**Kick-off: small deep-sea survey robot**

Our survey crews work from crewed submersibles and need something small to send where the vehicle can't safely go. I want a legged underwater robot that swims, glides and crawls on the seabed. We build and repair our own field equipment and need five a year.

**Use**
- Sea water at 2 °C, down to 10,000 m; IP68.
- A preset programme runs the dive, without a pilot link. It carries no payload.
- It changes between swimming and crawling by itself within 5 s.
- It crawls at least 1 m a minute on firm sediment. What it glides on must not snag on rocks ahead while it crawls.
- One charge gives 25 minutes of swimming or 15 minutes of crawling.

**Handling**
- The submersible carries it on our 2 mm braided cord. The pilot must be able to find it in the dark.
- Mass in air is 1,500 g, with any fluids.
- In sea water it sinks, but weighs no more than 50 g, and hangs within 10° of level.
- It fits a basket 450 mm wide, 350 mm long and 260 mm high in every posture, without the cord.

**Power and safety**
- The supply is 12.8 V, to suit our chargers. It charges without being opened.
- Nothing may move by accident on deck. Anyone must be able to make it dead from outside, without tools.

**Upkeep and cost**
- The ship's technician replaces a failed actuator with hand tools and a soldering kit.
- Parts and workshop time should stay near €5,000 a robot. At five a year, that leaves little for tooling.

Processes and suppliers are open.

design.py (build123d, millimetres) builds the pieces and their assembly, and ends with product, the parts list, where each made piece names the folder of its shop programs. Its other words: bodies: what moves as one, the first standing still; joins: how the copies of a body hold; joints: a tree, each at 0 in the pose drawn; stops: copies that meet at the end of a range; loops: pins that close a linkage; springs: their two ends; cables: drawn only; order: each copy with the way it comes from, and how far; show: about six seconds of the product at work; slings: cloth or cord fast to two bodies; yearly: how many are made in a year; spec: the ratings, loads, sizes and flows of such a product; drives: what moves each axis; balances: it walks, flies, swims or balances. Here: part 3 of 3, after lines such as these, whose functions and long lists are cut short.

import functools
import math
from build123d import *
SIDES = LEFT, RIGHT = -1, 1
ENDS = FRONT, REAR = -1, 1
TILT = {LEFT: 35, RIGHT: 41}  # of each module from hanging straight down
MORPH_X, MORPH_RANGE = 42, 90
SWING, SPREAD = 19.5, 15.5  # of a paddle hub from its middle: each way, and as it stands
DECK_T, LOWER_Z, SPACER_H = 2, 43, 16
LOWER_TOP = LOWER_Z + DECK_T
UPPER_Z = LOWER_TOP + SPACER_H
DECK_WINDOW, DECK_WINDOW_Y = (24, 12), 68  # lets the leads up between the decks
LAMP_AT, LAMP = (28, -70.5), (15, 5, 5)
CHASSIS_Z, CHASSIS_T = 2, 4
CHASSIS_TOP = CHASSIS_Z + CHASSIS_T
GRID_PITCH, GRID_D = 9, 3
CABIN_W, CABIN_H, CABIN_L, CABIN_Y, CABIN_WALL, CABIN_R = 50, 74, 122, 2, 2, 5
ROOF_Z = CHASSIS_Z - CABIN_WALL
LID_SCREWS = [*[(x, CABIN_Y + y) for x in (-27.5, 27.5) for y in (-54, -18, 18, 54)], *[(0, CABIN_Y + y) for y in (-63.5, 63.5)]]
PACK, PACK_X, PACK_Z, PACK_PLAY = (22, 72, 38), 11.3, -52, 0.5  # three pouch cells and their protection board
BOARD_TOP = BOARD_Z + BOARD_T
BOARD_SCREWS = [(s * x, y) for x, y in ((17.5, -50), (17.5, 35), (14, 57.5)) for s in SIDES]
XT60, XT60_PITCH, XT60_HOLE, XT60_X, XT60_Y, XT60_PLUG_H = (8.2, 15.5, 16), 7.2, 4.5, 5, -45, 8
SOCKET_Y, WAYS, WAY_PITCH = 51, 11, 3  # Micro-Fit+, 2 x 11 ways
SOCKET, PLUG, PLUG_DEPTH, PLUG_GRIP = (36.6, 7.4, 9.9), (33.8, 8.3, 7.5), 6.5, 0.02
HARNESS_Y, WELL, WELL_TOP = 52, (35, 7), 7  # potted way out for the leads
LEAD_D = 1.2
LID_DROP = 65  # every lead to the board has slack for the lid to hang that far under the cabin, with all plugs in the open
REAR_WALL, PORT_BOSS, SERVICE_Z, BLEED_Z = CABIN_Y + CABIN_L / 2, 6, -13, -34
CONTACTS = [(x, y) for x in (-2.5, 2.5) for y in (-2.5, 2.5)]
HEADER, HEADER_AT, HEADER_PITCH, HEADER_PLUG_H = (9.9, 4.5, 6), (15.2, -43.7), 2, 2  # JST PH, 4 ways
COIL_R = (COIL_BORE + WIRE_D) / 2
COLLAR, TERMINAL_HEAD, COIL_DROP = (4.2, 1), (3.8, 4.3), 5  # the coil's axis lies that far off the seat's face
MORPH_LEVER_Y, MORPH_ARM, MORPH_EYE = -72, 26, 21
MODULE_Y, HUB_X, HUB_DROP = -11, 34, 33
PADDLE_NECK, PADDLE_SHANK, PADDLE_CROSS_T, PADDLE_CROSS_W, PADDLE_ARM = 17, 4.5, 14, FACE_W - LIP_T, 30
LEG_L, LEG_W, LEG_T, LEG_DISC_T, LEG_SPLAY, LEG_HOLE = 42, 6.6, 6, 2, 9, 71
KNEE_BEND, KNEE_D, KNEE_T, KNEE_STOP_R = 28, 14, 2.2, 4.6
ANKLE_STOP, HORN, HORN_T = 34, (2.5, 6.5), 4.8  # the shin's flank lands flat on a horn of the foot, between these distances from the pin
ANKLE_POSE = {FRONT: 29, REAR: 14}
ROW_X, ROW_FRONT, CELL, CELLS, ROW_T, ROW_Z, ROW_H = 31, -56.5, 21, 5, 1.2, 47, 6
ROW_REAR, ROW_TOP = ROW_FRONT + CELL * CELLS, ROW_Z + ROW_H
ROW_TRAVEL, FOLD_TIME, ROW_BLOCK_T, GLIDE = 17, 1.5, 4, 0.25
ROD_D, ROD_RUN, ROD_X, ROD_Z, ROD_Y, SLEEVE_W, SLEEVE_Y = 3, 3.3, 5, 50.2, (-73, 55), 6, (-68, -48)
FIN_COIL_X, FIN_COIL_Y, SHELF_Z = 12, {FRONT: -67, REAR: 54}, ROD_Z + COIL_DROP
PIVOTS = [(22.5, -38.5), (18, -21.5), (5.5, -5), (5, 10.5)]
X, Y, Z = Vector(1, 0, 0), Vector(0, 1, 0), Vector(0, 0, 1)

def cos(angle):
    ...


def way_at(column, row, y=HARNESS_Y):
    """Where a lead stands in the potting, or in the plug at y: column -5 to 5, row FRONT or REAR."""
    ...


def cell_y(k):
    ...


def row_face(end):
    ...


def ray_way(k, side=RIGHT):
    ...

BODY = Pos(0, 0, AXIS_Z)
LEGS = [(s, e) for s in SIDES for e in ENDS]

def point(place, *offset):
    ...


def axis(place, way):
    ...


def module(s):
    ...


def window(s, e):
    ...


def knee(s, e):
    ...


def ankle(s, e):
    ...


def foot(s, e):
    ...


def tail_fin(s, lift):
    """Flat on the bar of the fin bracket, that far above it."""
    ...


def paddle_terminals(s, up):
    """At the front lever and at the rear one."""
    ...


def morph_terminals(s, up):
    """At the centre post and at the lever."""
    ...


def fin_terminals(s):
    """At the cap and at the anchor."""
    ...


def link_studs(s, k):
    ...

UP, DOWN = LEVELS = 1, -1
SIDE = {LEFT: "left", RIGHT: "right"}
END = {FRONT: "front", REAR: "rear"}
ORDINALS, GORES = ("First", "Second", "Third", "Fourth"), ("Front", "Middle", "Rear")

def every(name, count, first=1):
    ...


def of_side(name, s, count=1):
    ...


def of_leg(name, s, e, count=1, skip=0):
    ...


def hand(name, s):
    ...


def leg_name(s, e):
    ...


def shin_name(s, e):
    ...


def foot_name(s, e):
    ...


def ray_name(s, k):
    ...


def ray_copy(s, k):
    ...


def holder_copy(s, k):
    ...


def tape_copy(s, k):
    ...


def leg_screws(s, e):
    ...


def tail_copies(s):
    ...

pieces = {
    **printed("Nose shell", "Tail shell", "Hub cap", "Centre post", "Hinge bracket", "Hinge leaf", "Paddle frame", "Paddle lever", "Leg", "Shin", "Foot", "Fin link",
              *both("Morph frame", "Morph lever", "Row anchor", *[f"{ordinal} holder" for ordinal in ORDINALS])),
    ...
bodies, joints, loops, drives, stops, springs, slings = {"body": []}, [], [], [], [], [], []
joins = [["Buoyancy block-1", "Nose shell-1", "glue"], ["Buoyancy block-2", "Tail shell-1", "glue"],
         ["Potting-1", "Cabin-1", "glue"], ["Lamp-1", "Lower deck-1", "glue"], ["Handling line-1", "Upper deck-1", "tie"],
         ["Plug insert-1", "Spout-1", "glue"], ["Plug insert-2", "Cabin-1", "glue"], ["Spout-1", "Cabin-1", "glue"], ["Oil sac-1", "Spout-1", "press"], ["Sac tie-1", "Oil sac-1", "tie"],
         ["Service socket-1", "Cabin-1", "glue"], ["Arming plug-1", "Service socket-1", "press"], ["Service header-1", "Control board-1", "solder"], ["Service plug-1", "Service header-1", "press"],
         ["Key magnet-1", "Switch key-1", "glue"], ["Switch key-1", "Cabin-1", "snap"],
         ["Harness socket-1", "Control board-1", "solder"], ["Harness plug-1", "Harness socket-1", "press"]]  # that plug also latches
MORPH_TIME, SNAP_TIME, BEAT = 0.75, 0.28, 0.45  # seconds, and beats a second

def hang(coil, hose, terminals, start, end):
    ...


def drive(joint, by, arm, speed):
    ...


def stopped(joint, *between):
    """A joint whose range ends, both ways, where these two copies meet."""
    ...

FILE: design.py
for s in SIDES:
    side, morph, fold = SIDE[s], f"{SIDE[s]} module", f"{SIDE[s]} fold"
    paddle_coils = [of_side(f"{job} {part}", s)[0] for job in ("Spreading", "Closing") for part in ("coil", "hose")]
    joins += [[*of_side("Battery socket", s), "Control board-1", "solder"], [*of_side("Battery plug", s), *of_side("Battery socket", s), "press"]]

    # The morph unit tilts the module from stop to stop, and its cross keeps it there
    bodies[morph] = [*of_side("Paddle frame", s), *of_side("Hinge leaf", s, 2), *of_side("Leaf screw", s, 4), *of_side("Lug screw", s), hand("Morph lever", s), *of_side("Hub cap", s),
                     *of_side("Cap screw", s, 4), *of_side("Morph terminal", s, 2), *of_side("Paddle cross", s, 2), *paddle_coils]
    stopped({"name": f"{side} morph", "type": "hinge", "on": "body", "moves": morph, "at": point(module(s), 0, 0, 0), "axis": [0, -s, 0],
             "range": [-TILT[s], MORPH_RANGE - TILT[s]], "flexes": of_side("Morph cross", s)[0]}, *of_leg("Hinge leaf", s, FRONT), *of_leg("Hinge bracket", s, FRONT))
    drive(f"{side} morph", [of_side("Centre terminal", s, 2)[0], of_side("Morph terminal", s, 2)[0]], MORPH_EYE / 1000 * cos(MORPH_RANGE / 2), MORPH_RANGE / MORPH_TIME)
    joins += [[*of_side("Morph cross", s), hand("Morph frame", s), "snap"], [*of_side("Morph cross", s), hand("Morph lever", s), "press"]]
    for k, (up, job) in enumerate(zip(LEVELS, ("Raising", "Lowering"))):
        fixed, moving = of_side("Centre terminal", s, 2)[k], of_side("Morph terminal", s, 2)[k]
        hang(hand(f"{job} coil", s), hand(f"{job} hose", s), morph_terminals(s, up), "body", morph)
        joins += [[fixed, f"Centre post-{k + 1}", "snap"], [moving, hand("Morph lever", s), "snap"]]

    # Two opposed hubs swing the legs, and the rear one beats the tail fin
    for e in ENDS:
        limb, lower, pad, cross, lever = leg_name(s, e), shin_name(s, e), foot_name(s, e), *of_leg("Paddle cross", s, e), *of_leg("Paddle lever", s, e)
        bodies[limb] = [lever, *of_leg("Hub cap", s, e, skip=2), *of_leg("Hub screw", s, e, 2), *of_leg("Paddle terminal", s, e, 2), *of_leg("Leg", s, e), *leg_screws(s, e),
                        *of_leg("Knee pin", s, e, 2), *tail_copies(s) * (e == REAR)]
        bodies[lower], bodies[pad] = [*of_leg("Shin", s, e), *of_leg("Ankle pin", s, e)], of_leg("Foot", s, e)
        stopped({"name": f"{side} {END[e]} paddle", "type": "hinge", "on": morph, "moves": limb, "at": point(window(s, e), 0, 0, PADDLE_CROSS_W - PADDLE_CROSS_T / 2), "axis": axis(window(s, e), Z) * -s * e,
                 "range": [SPREAD - SWING, SPREAD + SWING], "flexes": cross}, lever, *of_side("Paddle frame", s))
        drive(f"{side} {END[e]} paddle", [paddle_coils[2], of_leg("Paddle terminal", s, e, 2)[1]], PADDLE_ARM / 1000 * cos(SWING), 140)
        stopped({"name": f"{side} {END[e]} knee", "type": "hinge", "on": limb, "moves": lower, "at": point(knee(s, e), 0, 0, 0), "axis": axis(knee(s, e), X),
                 "range": [-KNEE_BEND, 0], "holds_by": "load", "lifted": True}, *of_leg("Shin", s, e), of_leg("Knee pin", s, e, 2)[1])
        stopped({"name": f"{side} {END[e]} ankle", "type": "hinge", "on": lower, "moves": pad, "at": point(ankle(s, e), 0, 0, 0), "axis": axis(ankle(s, e), Z) * s * e,
                 "range": [ANKLE_POSE[e] - ANKLE_STOP, ANKLE_POSE[e] + ANKLE_STOP], "holds_by": "load", "lifted": True}, *of_leg("Foot", s, e), *of_leg("Shin", s, e))
        joins += [[cross, *of_side("Paddle frame", s), "snap"], [cross, lever, "press"], [*of_leg("Ankle pin", s, e), *of_leg("Shin", s, e), "glue"],
                  *[[pin, *of_leg("Leg", s, e), "glue"] for pin in of_leg("Knee pin", s, e, 2)],
                  [*of_leg("Hinge pin", s, e), *of_leg("Hinge bracket", s, e), "glue"], *[[terminal_copy, lever, "snap"] for terminal_copy in of_leg("Paddle terminal", s, e, 2)]]
    hang(*paddle_coils[:2], paddle_terminals(s, UP), leg_name(s, FRONT), leg_name(s, REAR))
    hang(*paddle_coils[2:], paddle_terminals(s, DOWN), leg_name(s, FRONT), leg_name(s, REAR))

    # The coil draws the cap back against the spring; the row shortens and the links sweep the rays rearward. A holding current keeps them there.
    # The fins fold only while the modules hang down, out of the rays' way.
    row, cells, ends = f"{side} row cap", of_side("Fin cell", s, CELLS), of_side("Fin terminal", s, 2)
    bodies[row] = [hand("Row cap", s), ends[0]]
    stopped({"name": fold, "type": "slide", "on": "body", "moves": row, "at": point(BODY, s * ROD_X, sum(SLEEVE_Y) / 2, ROD_Z), "axis": Y, "range": [0, ROW_TRAVEL],
             "after": {f"{side} morph": -TILT[s]}}, hand("Row cap", s), "Lower deck-1")
    drive(fold, ends[::-1], 1, ROW_TRAVEL / FOLD_TIME)
    hang(*of_side("Fin coil", s), *of_side("Fin hose", s), fin_terminals(s), row, "body")
    springs.append({"copy": of_side("Return spring", s)[0], "from": [row, point(BODY, s * ROD_X, SLEEVE_Y[1], ROD_Z)], "to": ["body", point(BODY, s * ROD_X, row_face(REAR), ROD_Z)]})
    # The cells are squeezed between cap, holders and anchor. Each one's knobs are bonded into the next one's sockets with one-part silicone adhesive
    chain = [[body, point(BODY, s * ROW_X, y, ROW_Z + ROW_H / 2)] for body, y in ((row, ROW_FRONT), *[(ray_name(s, k), cell_y(k)) for k in range(4)], *[("body", ROW_REAR)] * 2)]
    springs += [{"copy": cell, "from": before, "to": behind} for cell, before, behind in zip(cells, chain, chain[2:])]
    joins += [[cells[-1], hand("Row anchor", s), "press"], [ends[0], hand("Row cap", s), "snap"], [ends[1], hand("Row anchor", s), "snap"]]
    for k, link_copy in enumerate(of_side("Fin link", s, 4)):
        ray, link, (front, rear) = ray_name(s, k), f"{side} link {k + 1}", link_studs(s, k)
        bodies[ray] = [holder_copy(s, k), cells[k], ray_copy(s, k), tape_copy(s, k), *[hand(f"{gore} film", s) for gore in GORES[k - 1:k]]]
        bodies[link] = [link_copy]
        joints += [{"name": ray, "type": "hinge", "on": "body", "moves": ray, "at": point(BODY, s * PIVOTS[k][0], PIVOTS[k][1], UPPER_Z + DECK_T / 2), "axis": Z * s},
                   {"name": link, "type": "hinge", "on": ray_name(s, k - 1) if k else row, "moves": link, "at": front, "axis": Z * s}]
        loops.append({"between": [link, ray], "at": rear, "axis": Z})
        joins += [[cells[k], holder_copy(s, k), "snap"], [ray_copy(s, k), holder_copy(s, k), "glue"], [tape_copy(s, k), ray_copy(s, k), "glue"]]
    for k, gore in enumerate(GORES):
        slings.append([hand(f"{gore} film", s), ray_name(s, k + 1), ray_name(s, k)])
        joins += [[hand(f"{gore} film", s), copy, "glue"] for j in (k, k + 1) for copy in (ray_copy(s, j), tape_copy(s, j))]


def fixed(x, y, z, *way):
    return ["body", point(BODY, x, y, z), *way]


def riding(body, place, offset, *way):
    return [body, point(place, *offset), *[axis(place, w) for w in way]]


def hairpin(a, b, z, way, wide=0):
    """A half circle of slack between upright legs at a and b (x, y), which bulges UP or DOWN from z; wide: how far outside its bundle's middle this lead lies."""
    across, middle = (Vector(b) - Vector(a)).normalized(), (Vector(a) + Vector(b)) / 2 + Z * z
    radius = math.dist(a, b) / 2 + wide
    return [fixed(*(middle - across * radius), Z * way), fixed(*(middle + Z * way * radius), across), fixed(*(middle + across * radius), Z * -way)]


def lead(column, row, *rest):
    """One white lead from the harness plug, through two folds behind the packs that let the lid down, up through the potting, and on along rest."""
    x, wide = math.copysign(3.7 + 2 * abs(column), column or LEFT), 0.7 * row
    rear, middle, front = [(x, 57.5 - 8.6 * k) for k in range(3)]
    folds = [fixed(x, rear[1] + wide, -35, Z), *hairpin(rear, middle, -17, UP, wide), *hairpin(middle, front, -39, DOWN, -wide), fixed(x, front[1] + wide, -13, Z), fixed(x, 45, -8.3 - wide, Y)]
    return {"d": LEAD_D, "finish": "white plastic", "through": [fixed(*way_at(column, row, SOCKET_Y), BOARD_TOP + SOCKET[2] + PLUG[2], Z), *folds,
                                                                *[fixed(*way_at(column, row), z, Z) for z in (ROOF_Z - 0.5, WELL_TOP + 1)], *rest]}


def along_chassis(s, column, row, y, *rest):
    """A lead that runs forward beside the sac as far as y."""
    x, z = s * (19 + 1.8 * column), CHASSIS_TOP + 2.2 + 0.8 * row
    return lead(s * column, row, fixed(s * (3 * column + 5), HARNESS_Y - 5 + row, 14.5 + row), fixed(x, 32, z + 1.5, -Y), *[fixed(x, y, z, -Y)] * (y < 28), *rest)


def to_decks(column, row, x, *rest):
    """A lead that rises behind the fill plug and through the lower deck's window at x."""
    y = DECK_WINDOW_Y + row
    return lead(column, row, fixed(x, y - 6, 14 - row), fixed(x + math.copysign(5, x), y, 27, Z), fixed(x, y, LOWER_Z, Z), *rest)


def into(body, terminal, way):
    """The end of a lead, which enters a terminal's head from that side."""
    head = Vector(0, 0, COIL_R - COIL_DROP)
    return [riding(body, terminal, head + way * reach, -way) for reach in (5, TERMINAL_HEAD[0] / 2)]


def paddle_leads(s, e):
    limb, (top, bottom) = leg_name(s, e), (paddle_terminals(s, up)[ENDS.index(e)] for up in LEVELS)
    y, behind = MODULE_Y + e * 17, module(s) * Pos(0, 0, -3.5)
    arch = [fixed(s * 48, y, 28, (X * s - Y).normalized())] * (e == FRONT)  # slack for the hanging module with its legs closed
    return [along_chassis(s, 3, e, y + 14, fixed(s * 36, y + 3, 12), *arch, riding(limb, top, (-4, -s * e * 9, -4)), *into(limb, top, -X)),
            along_chassis(s, 2, e, y + 14, fixed(s * 35, y + 3, 9.5), fixed(s * 40, y, 3, -Z), riding(f"{SIDE[s]} module", behind, (s * e * 22, -24, 0)),
                          riding(f"{SIDE[s]} module", behind, (s * e * 40, -59.5, 0)), riding(limb, bottom, (-9, 0, -11)), *into(limb, bottom, -X))]


def morph_leads(s):
    morph, (top, upper), (bottom, lower) = f"{SIDE[s]} module", morph_terminals(s, UP), morph_terminals(s, DOWN)
    return [along_chassis(s, 5, FRONT, -30, fixed(s * 35, -43, 16), fixed(s * 47, -55, 30), riding(morph, upper, (-7, s * 6, -5)), *into(morph, upper, -X)),
            along_chassis(s, 4, FRONT, -22, fixed(s * 34, -33, 10), fixed(s * 40, -36, 3, -Z), fixed(s * 33, -42, -17), fixed(s * 38, -57, -31), riding(morph, lower, (-7, -s * 5, -5)), *into(morph, lower, -X)),
            along_chassis(s, 5, REAR, -42, fixed(s * 14, -54, 17), riding("body", top, (2, 7, -9)), *into("body", top, Y)),
            along_chassis(s, 4, REAR, -42, fixed(s * 16, -62, 11), fixed(s * 13.5, -72.5, 12), fixed(s * GRID_PITCH, -76, CHASSIS_TOP + 0.5, -Z), fixed(s * GRID_PITCH, -76, CHASSIS_Z - 1, -Z),
                          riding("body", bottom, (6, 6, 5)), riding("body", bottom, (4, 8, -2)), *into("body", bottom, Y))]


def fin_leads(s):
    cap, (front, rear), low = f"{SIDE[s]} row cap", fin_terminals(s), LOWER_TOP + 1
    return [to_decks(s, REAR, s * 9, fixed(s * 11, DECK_WINDOW_Y - 2, 50.5), *into("body", rear, -X)),
            to_decks(s, FRONT, s * 3, fixed(s * 1, 62, 48.5, -Y), fixed(s * 1, 46, low + 0.5, -Y), fixed(s * 1, -20, low, -Y),
                     riding(cap, BODY, (s * 8, -52, low)), riding(cap, BODY, (s * 17, -66, low + 0.5), -Y), riding(cap, BODY, (s * 16, -73, 49.5)), *into(cap, front, -X)[1:])]


def lamp_lead(row):
    z = SHELF_Z - 0.5 + row
    return to_decks(0, row, row * 1.5, fixed(0, 60, z, -Y), fixed(0, -20, z, -Y), fixed(0, -69, z + 1.5, -Y), fixed(5, -74, z + 1.5, X), fixed(16, -74.5, z), fixed(LAMP_AT[0] - LAMP[0] / 2, LAMP_AT[1] - 1, LOWER_TOP + 2.5 + row, X))


def service_lead(k):
    """From the service socket, between the harness's folds and over the packs, through two folds that let the lid down, to its plug."""
    x, z = CONTACTS[k]
    u, v = math.copysign(0.7, x), math.copysign(0.7, z)
    pin = HEADER_AT[0] + math.copysign(HEADER_PITCH, z) + math.copysign(HEADER_PITCH / 2, x)
    first, second, third = [(leg_x, leg_y - 1.25 * u) for leg_x, leg_y in ((13.4, -54), (20.9, -49.5), (14, -44.2))]
    return {"d": LEAD_D, "finish": "white plastic",
            "through": [fixed(x, REAR_WALL - CABIN_WALL, SERVICE_Z + z, -Y), fixed(u, 52, v - 12, -Y), fixed(u, 30, v - 9, -Y), fixed(u, -20, v - 6, -Y), fixed(13.4 + u, -37, v - 3, -Y), fixed(13.4 + u, -49.5, v - 3, -Y),
                        fixed(13.4 + u, -54 - v, -7.5, -Z), *hairpin(first, second, -42, DOWN, v), *hairpin(second, third, -24, UP, -v), fixed(pin, HEADER_AT[1], BOARD_TOP + HEADER[2] + HEADER_PLUG_H, -Z)]}


def pack_lead(s, colour, x, e):
    """From a pack to its plug, with a loop that lets the lid down."""
    rising, falling = (s * x, -41.6), (s * (x - 6), -55.4)
    return {"d": 2.5, "finish": colour, "through": [fixed(s * x, CABIN_Y - PACK[1] / 2, -35, -Y), fixed(*rising, -27.4, Z), *hairpin(rising, falling, -10, UP),
                                                    fixed(s * XT60_X, XT60_Y + e * XT60_PITCH / 2, BOARD_TOP + XT60[2] + XT60_PLUG_H, -Z)]}


# Rails: 12.8 V from the two packs (2 x 1.3 Ah, fused at 15 A) through the main MOSFET, Q12, and on through a 4 milliohm shunt to the coils; 5 V 0.3 A;
# 3.3 V 0.2 A for controller and radio; and 3.3 V 10 uA, ahead of Q12, for the Hall switch.
# Each coil has two 22 AWG leads from the harness plug, one on the coils' rail and one on its MOSFET. One coil is on at a time, so the packs give 13 A at most.
# The controller reads volts and amps, ends a pulse when the coil's resistance has fallen to its hot value, and never lets one pass 0.45 s. Left, right, in water of 2 C:
#   Q2, Q7 closing and Q3, Q8 spreading, 13 A: 26 J in 0.2 s (44 J from cold). The wire peaks at 93 C and four fifths of it contract;
#     half a beat later, as its opponent's pulse ends, it is under 62 C and three quarters or more have let go. The two coils then differ by 3.8 N at mid-stroke, and 1.9 N snaps the hubs.
#   Q4, Q9 lowering and Q5, Q10 raising, 13 A through 0.48 ohm: 18 J in 0.3 s, once, which takes the wire to 72 C. The cross then holds the module.
#   Q1, Q6 fin, 11 A: 45 J spread over the 1.5 s of the fold, then 11 W a side in the gaps between the paddles' pulses, which keeps the wire near 50 C and the fin folded.
#   Q11 switches the lamp.
# The packs give 55 W for 32 minutes of swimming, or of crawling with the fins spread, and 80 W for 22 minutes of crawling with them folded.
# Stop: pulling the switch key takes the magnet from the Hall switch, Q12 opens, and coils and controller are dead until it goes in again; no wire of this leaves the oil.
# The sea joins the arming plug's two pins, a probe and its return. The controller heats a coil only when they have stayed joined for the launch wait, which begins afresh
# whenever they fall dry, and heats none from the end of the dive until the key has been out. The same socket takes the charger, 1.3 A through a fuse and a diode.
cables = [*[cable for s, e in LEGS for cable in paddle_leads(s, e)], *[cable for s in SIDES for cable in morph_leads(s) + fin_leads(s)],
          *[lamp_lead(row) for row in ENDS], *[service_lead(k) for k in range(len(CONTACTS))],
          *[pack_lead(s, colour, x, e) for s in SIDES for colour, x, e in (("red rubber", 8, REAR), ("black rubber", 11, FRONT))]]


def put(copies, way=None, travel=30, **more):
    return {"put": [copies] if isinstance(copies, str) else copies, **({"from": way, "travel": travel} if way else {}), **more}


def group(name, steps, way, travel):
    return [{"group": name, "steps": steps}, put(f"@{name}", way, travel)]


def hook(coil, hose):
    return put([coil, hose], in_place="threaded")


def leg_steps(s, e):
    out, across = axis(module(s), Z), axis(knee(s, e), X) * s
    tail = [*group(f"{SIDE[s]} tail", [put(of_side("Fin bracket", s)), *[put(of_side(name, s, count), axis(tail_fin(s, 0), Z) * -s) for name, count in (("Tail fin", 1), ("Fin clamp", 1), ("Fin screw", 2))]], out, 40)]
    steps = [put(of_leg("Leg", s, e)), put(of_leg("Shin", s, e), axis(knee(s, e), -Y)), put(of_leg("Knee pin", s, e, 2), across, 12),
             put(of_leg("Foot", s, e), axis(foot(s, e), -Y), 15), put(of_leg("Ankle pin", s, e), axis(ankle(s, e), Z), 25)]
    return [*tail * (e == REAR), *group(leg_name(s, e), steps, out, 40), put(leg_screws(s, e), out, 20)]


def module_steps(s):
    # Each cross, wetted with alcohol, is set on the twisted pegs of a pusher and driven through a funnel on its frame, which buckles all four arms the same way
    out = axis(module(s), Z)
    terminals = [put(of_side("Paddle terminal", s, 4)[k::2], path=[out * -6, axis(module(s), Y) * up * 20]) for k, up in enumerate(LEVELS)]
    steps = [put(of_side("Paddle frame", s)), put(of_side("Hinge leaf", s, 2), -out, 15), put(of_side("Leaf screw", s, 4), out), put(of_side("Paddle cross", s, 2), out), put(of_side("Paddle lever", s, 2), out),
             put([*of_leg("Hub cap", s, FRONT, skip=2), *of_leg("Hub cap", s, REAR, skip=2)], -out, 15), put(of_side("Hub screw", s, 4), -out, 15), *terminals,
             hook(*of_side("Spreading coil", s), *of_side("Spreading hose", s)), hook(*of_side("Closing coil", s), *of_side("Closing hose", s)), *leg_steps(s, FRONT), *leg_steps(s, REAR)]
    unit = [put(hand("Morph frame", s)), put(of_side("Morph cross", s), -Y, 15), put(hand("Morph lever", s), Y, 20), put(of_side("Hub cap", s), -Y, 10), put(of_side("Cap screw", s, 4), -Y, 10),
            put(of_side("Morph terminal", s, 2), Y, 8)]
    return [*group(f"{SIDE[s]} module", steps, X * s, 80), put(of_leg("Hinge pin", s, FRONT), -Y, 45), put(of_leg("Hinge pin", s, REAR), Y, 65),
            *group(f"{SIDE[s]} morph unit", unit, -Y, 40), put(of_side("Frame screw", s, 2), Z), put(of_side("Lug screw", s), out),
            *[hook(hand(f"{job} coil", s), hand(f"{job} hose", s)) for job in ("Raising", "Lowering")]]


def fin_steps(s):
    puller = [put(hand("Row anchor", s)), put(of_side("Guide rod", s), -Y, 10), put(of_side("Return spring", s), -Y, 125), put(hand("Row cap", s), -Y, 30),
              put(of_side("Fin terminal", s, 2), -Z, 12), hook(*of_side("Fin coil", s), *of_side("Fin hose", s))]
    return [*group(f"{SIDE[s]} fin drive", puller, Z, 30), put(of_side("Anchor screw", s, 2), -Z, 12), *[put(cell, Z) for cell in of_side("Fin cell", s, CELLS)[::-1]],
            put([holder_copy(s, k) for k in range(4)], Z), put(of_side("Fin link", s, 4), Z, 10), *[put(ray_copy(s, k), ray_way(k, s), 15) for k in range(4)],
            *[put(hand(f"{gore} film", s), -Z, 20) for gore in GORES], put([tape_copy(s, k) for k in range(4)], Z, 20)]


order = [
    put("Chassis-1"), put("Centre post-1", Z), put("Centre post-2", -Z), put(every("Centre bolt", 2), -Z, 9), put(every("Centre nut", 2), Z, 9),
    put(every("Hinge bracket", 4), -Z), put(every("Bracket bolt", 4), -Z), put(every("Bracket nut", 4), Z),
    *[put(f"Centre terminal-{k}", Y, 10) for k in (1, 2, 3, 4)],
    *group("cabin", [put("Cabin-1"), put("Potting-1", in_place="poured"), put(["Service socket-1", "Plug insert-2"], Y, 15), put(every("Battery pack", 2), -Z, 60), put("Pack tray-1", -Z), put(every("Tray screw", 4), -Z),
                     *group("lid", [put("Lid-1"),
                                    *group("board", [put("Control board-1"), put([*every("Battery socket", 2), "Harness socket-1", "Service header-1"], Z)], Z, 20),
                                    put(every("Board screw", len(BOARD_SCREWS)), Z), put([*every("Battery plug", 2), "Harness plug-1", "Service plug-1"], Z), put("Gasket-1", Z, 40)], -Z, LID_DROP),
                     put(every("Lid screw", len(LID_SCREWS)), -Z, 12)], -Z, 60),
    put(every("Cabin screw", 4), Z), *module_steps(LEFT), *module_steps(RIGHT),
    *group("sac", [put("Spout-1"), put("Plug insert-1", Y, 10), put("Oil sac-1", -Y, 15), put("Sac tie-1", in_place="tied")], Z, 30),
    # Nose down, with the sac sucked flat, oil is pumped in at the spout until it runs clear from the bleed port, which is then the highest point
    put("Cabin oil-1", in_place="poured"), put("Sac oil-1", in_place="poured"), put(every("Plug seal", 2), Y, 10), put(every("Fill plug", 2), Y, 10),
    *group("decks", [put("Lower deck-1"), put(every("Post", 4), -Z), put(every("Deck screw", 4), Z), put("Lamp-1", Z), *fin_steps(LEFT), *fin_steps(RIGHT),
                     put("Rod bracket-1", -Y, 15), put("Rod screw-1", -Z, 12),
                     *group("top", [put("Upper deck-1"), put(every("Spacer", 5), -Z), put(every("Spacer screw", 5), Z),
                                    *group("float", [put("Tail shell-1"), put("Buoyancy block-2", -Y, 90), put("Buoyancy block-1", -Y, 20), put("Nose shell-1", -Y, 90)], Z, 20),
                                    put(every("Float screw", 4), -Z), put("Handling line-1", in_place="threaded")], Z, 40),
                     put(every("Spacer screw", 5, 6), -Z, 45)], Z, 60),
    put(every("Post screw", 4), -Z, 90), put("Arming plug-1", Y, 15),
    *group("key", [put("Switch key-1"), put("Key magnet-1", -Y, 10)], Y, 20),
]


def stance(tilt):
    """The modules at that tilt, with the shins as near plumb as their knees let them."""
    return {**{f"{SIDE[s]} morph": tilt - TILT[s] for s in SIDES}, **{f"{SIDE[s]} {END[e]} knee": min(tilt - KNEE_BEND, 0) for s, e in LEGS}}


def stroke(s, way):
    """One side's paddles closed (1) or spread (-1), with the soles level."""
    angle = SPREAD + way * SWING
    return {f"{SIDE[s]} {END[e]} {joint}": angle + level for e in ENDS for joint, level in (("paddle", 0), ("ankle", ANKLE_POSE[e] - SPREAD - LEG_SPLAY))}


def fins(travel):
    return {f"{SIDE[s]} fold": travel for s in SIDES}


# The hubs snap over, one side just after the other, and lie on their stops while the coils cool
closing, spreading = ([{"move": stroke(s, way), "seconds": SNAP_TIME} for s in SIDES] for way in (1, -1))
beat = [*closing, {"move": stroke(RIGHT, 1), "seconds": round(0.5 / BEAT - 2 * SNAP_TIME, 2)}, *spreading]

product = {
    "name": "Deep-sea morphing robot",
    "yearly": 5,
    "pieces": pieces, "bodies": bodies, "joins": joins, "joints": joints, "loops": loops, "drives": drives, "stops": stops, "springs": springs, "slings": slings, "cables": cables, "order": order,
    "balances": True,
    # It swims with its modules level and crawls with them hanging and its fins folded
    "show": [{"move": stance(MORPH_RANGE), "seconds": MORPH_TIME}, *beat, {"move": stance(0), "seconds": MORPH_TIME}, {"move": fins(ROW_TRAVEL), "seconds": FOLD_TIME}, *beat, {"move": fins(0), "seconds": FOLD_TIME}],
    "spec": {"grams": 1500, "volts": 12.8, "ip": 68},
}
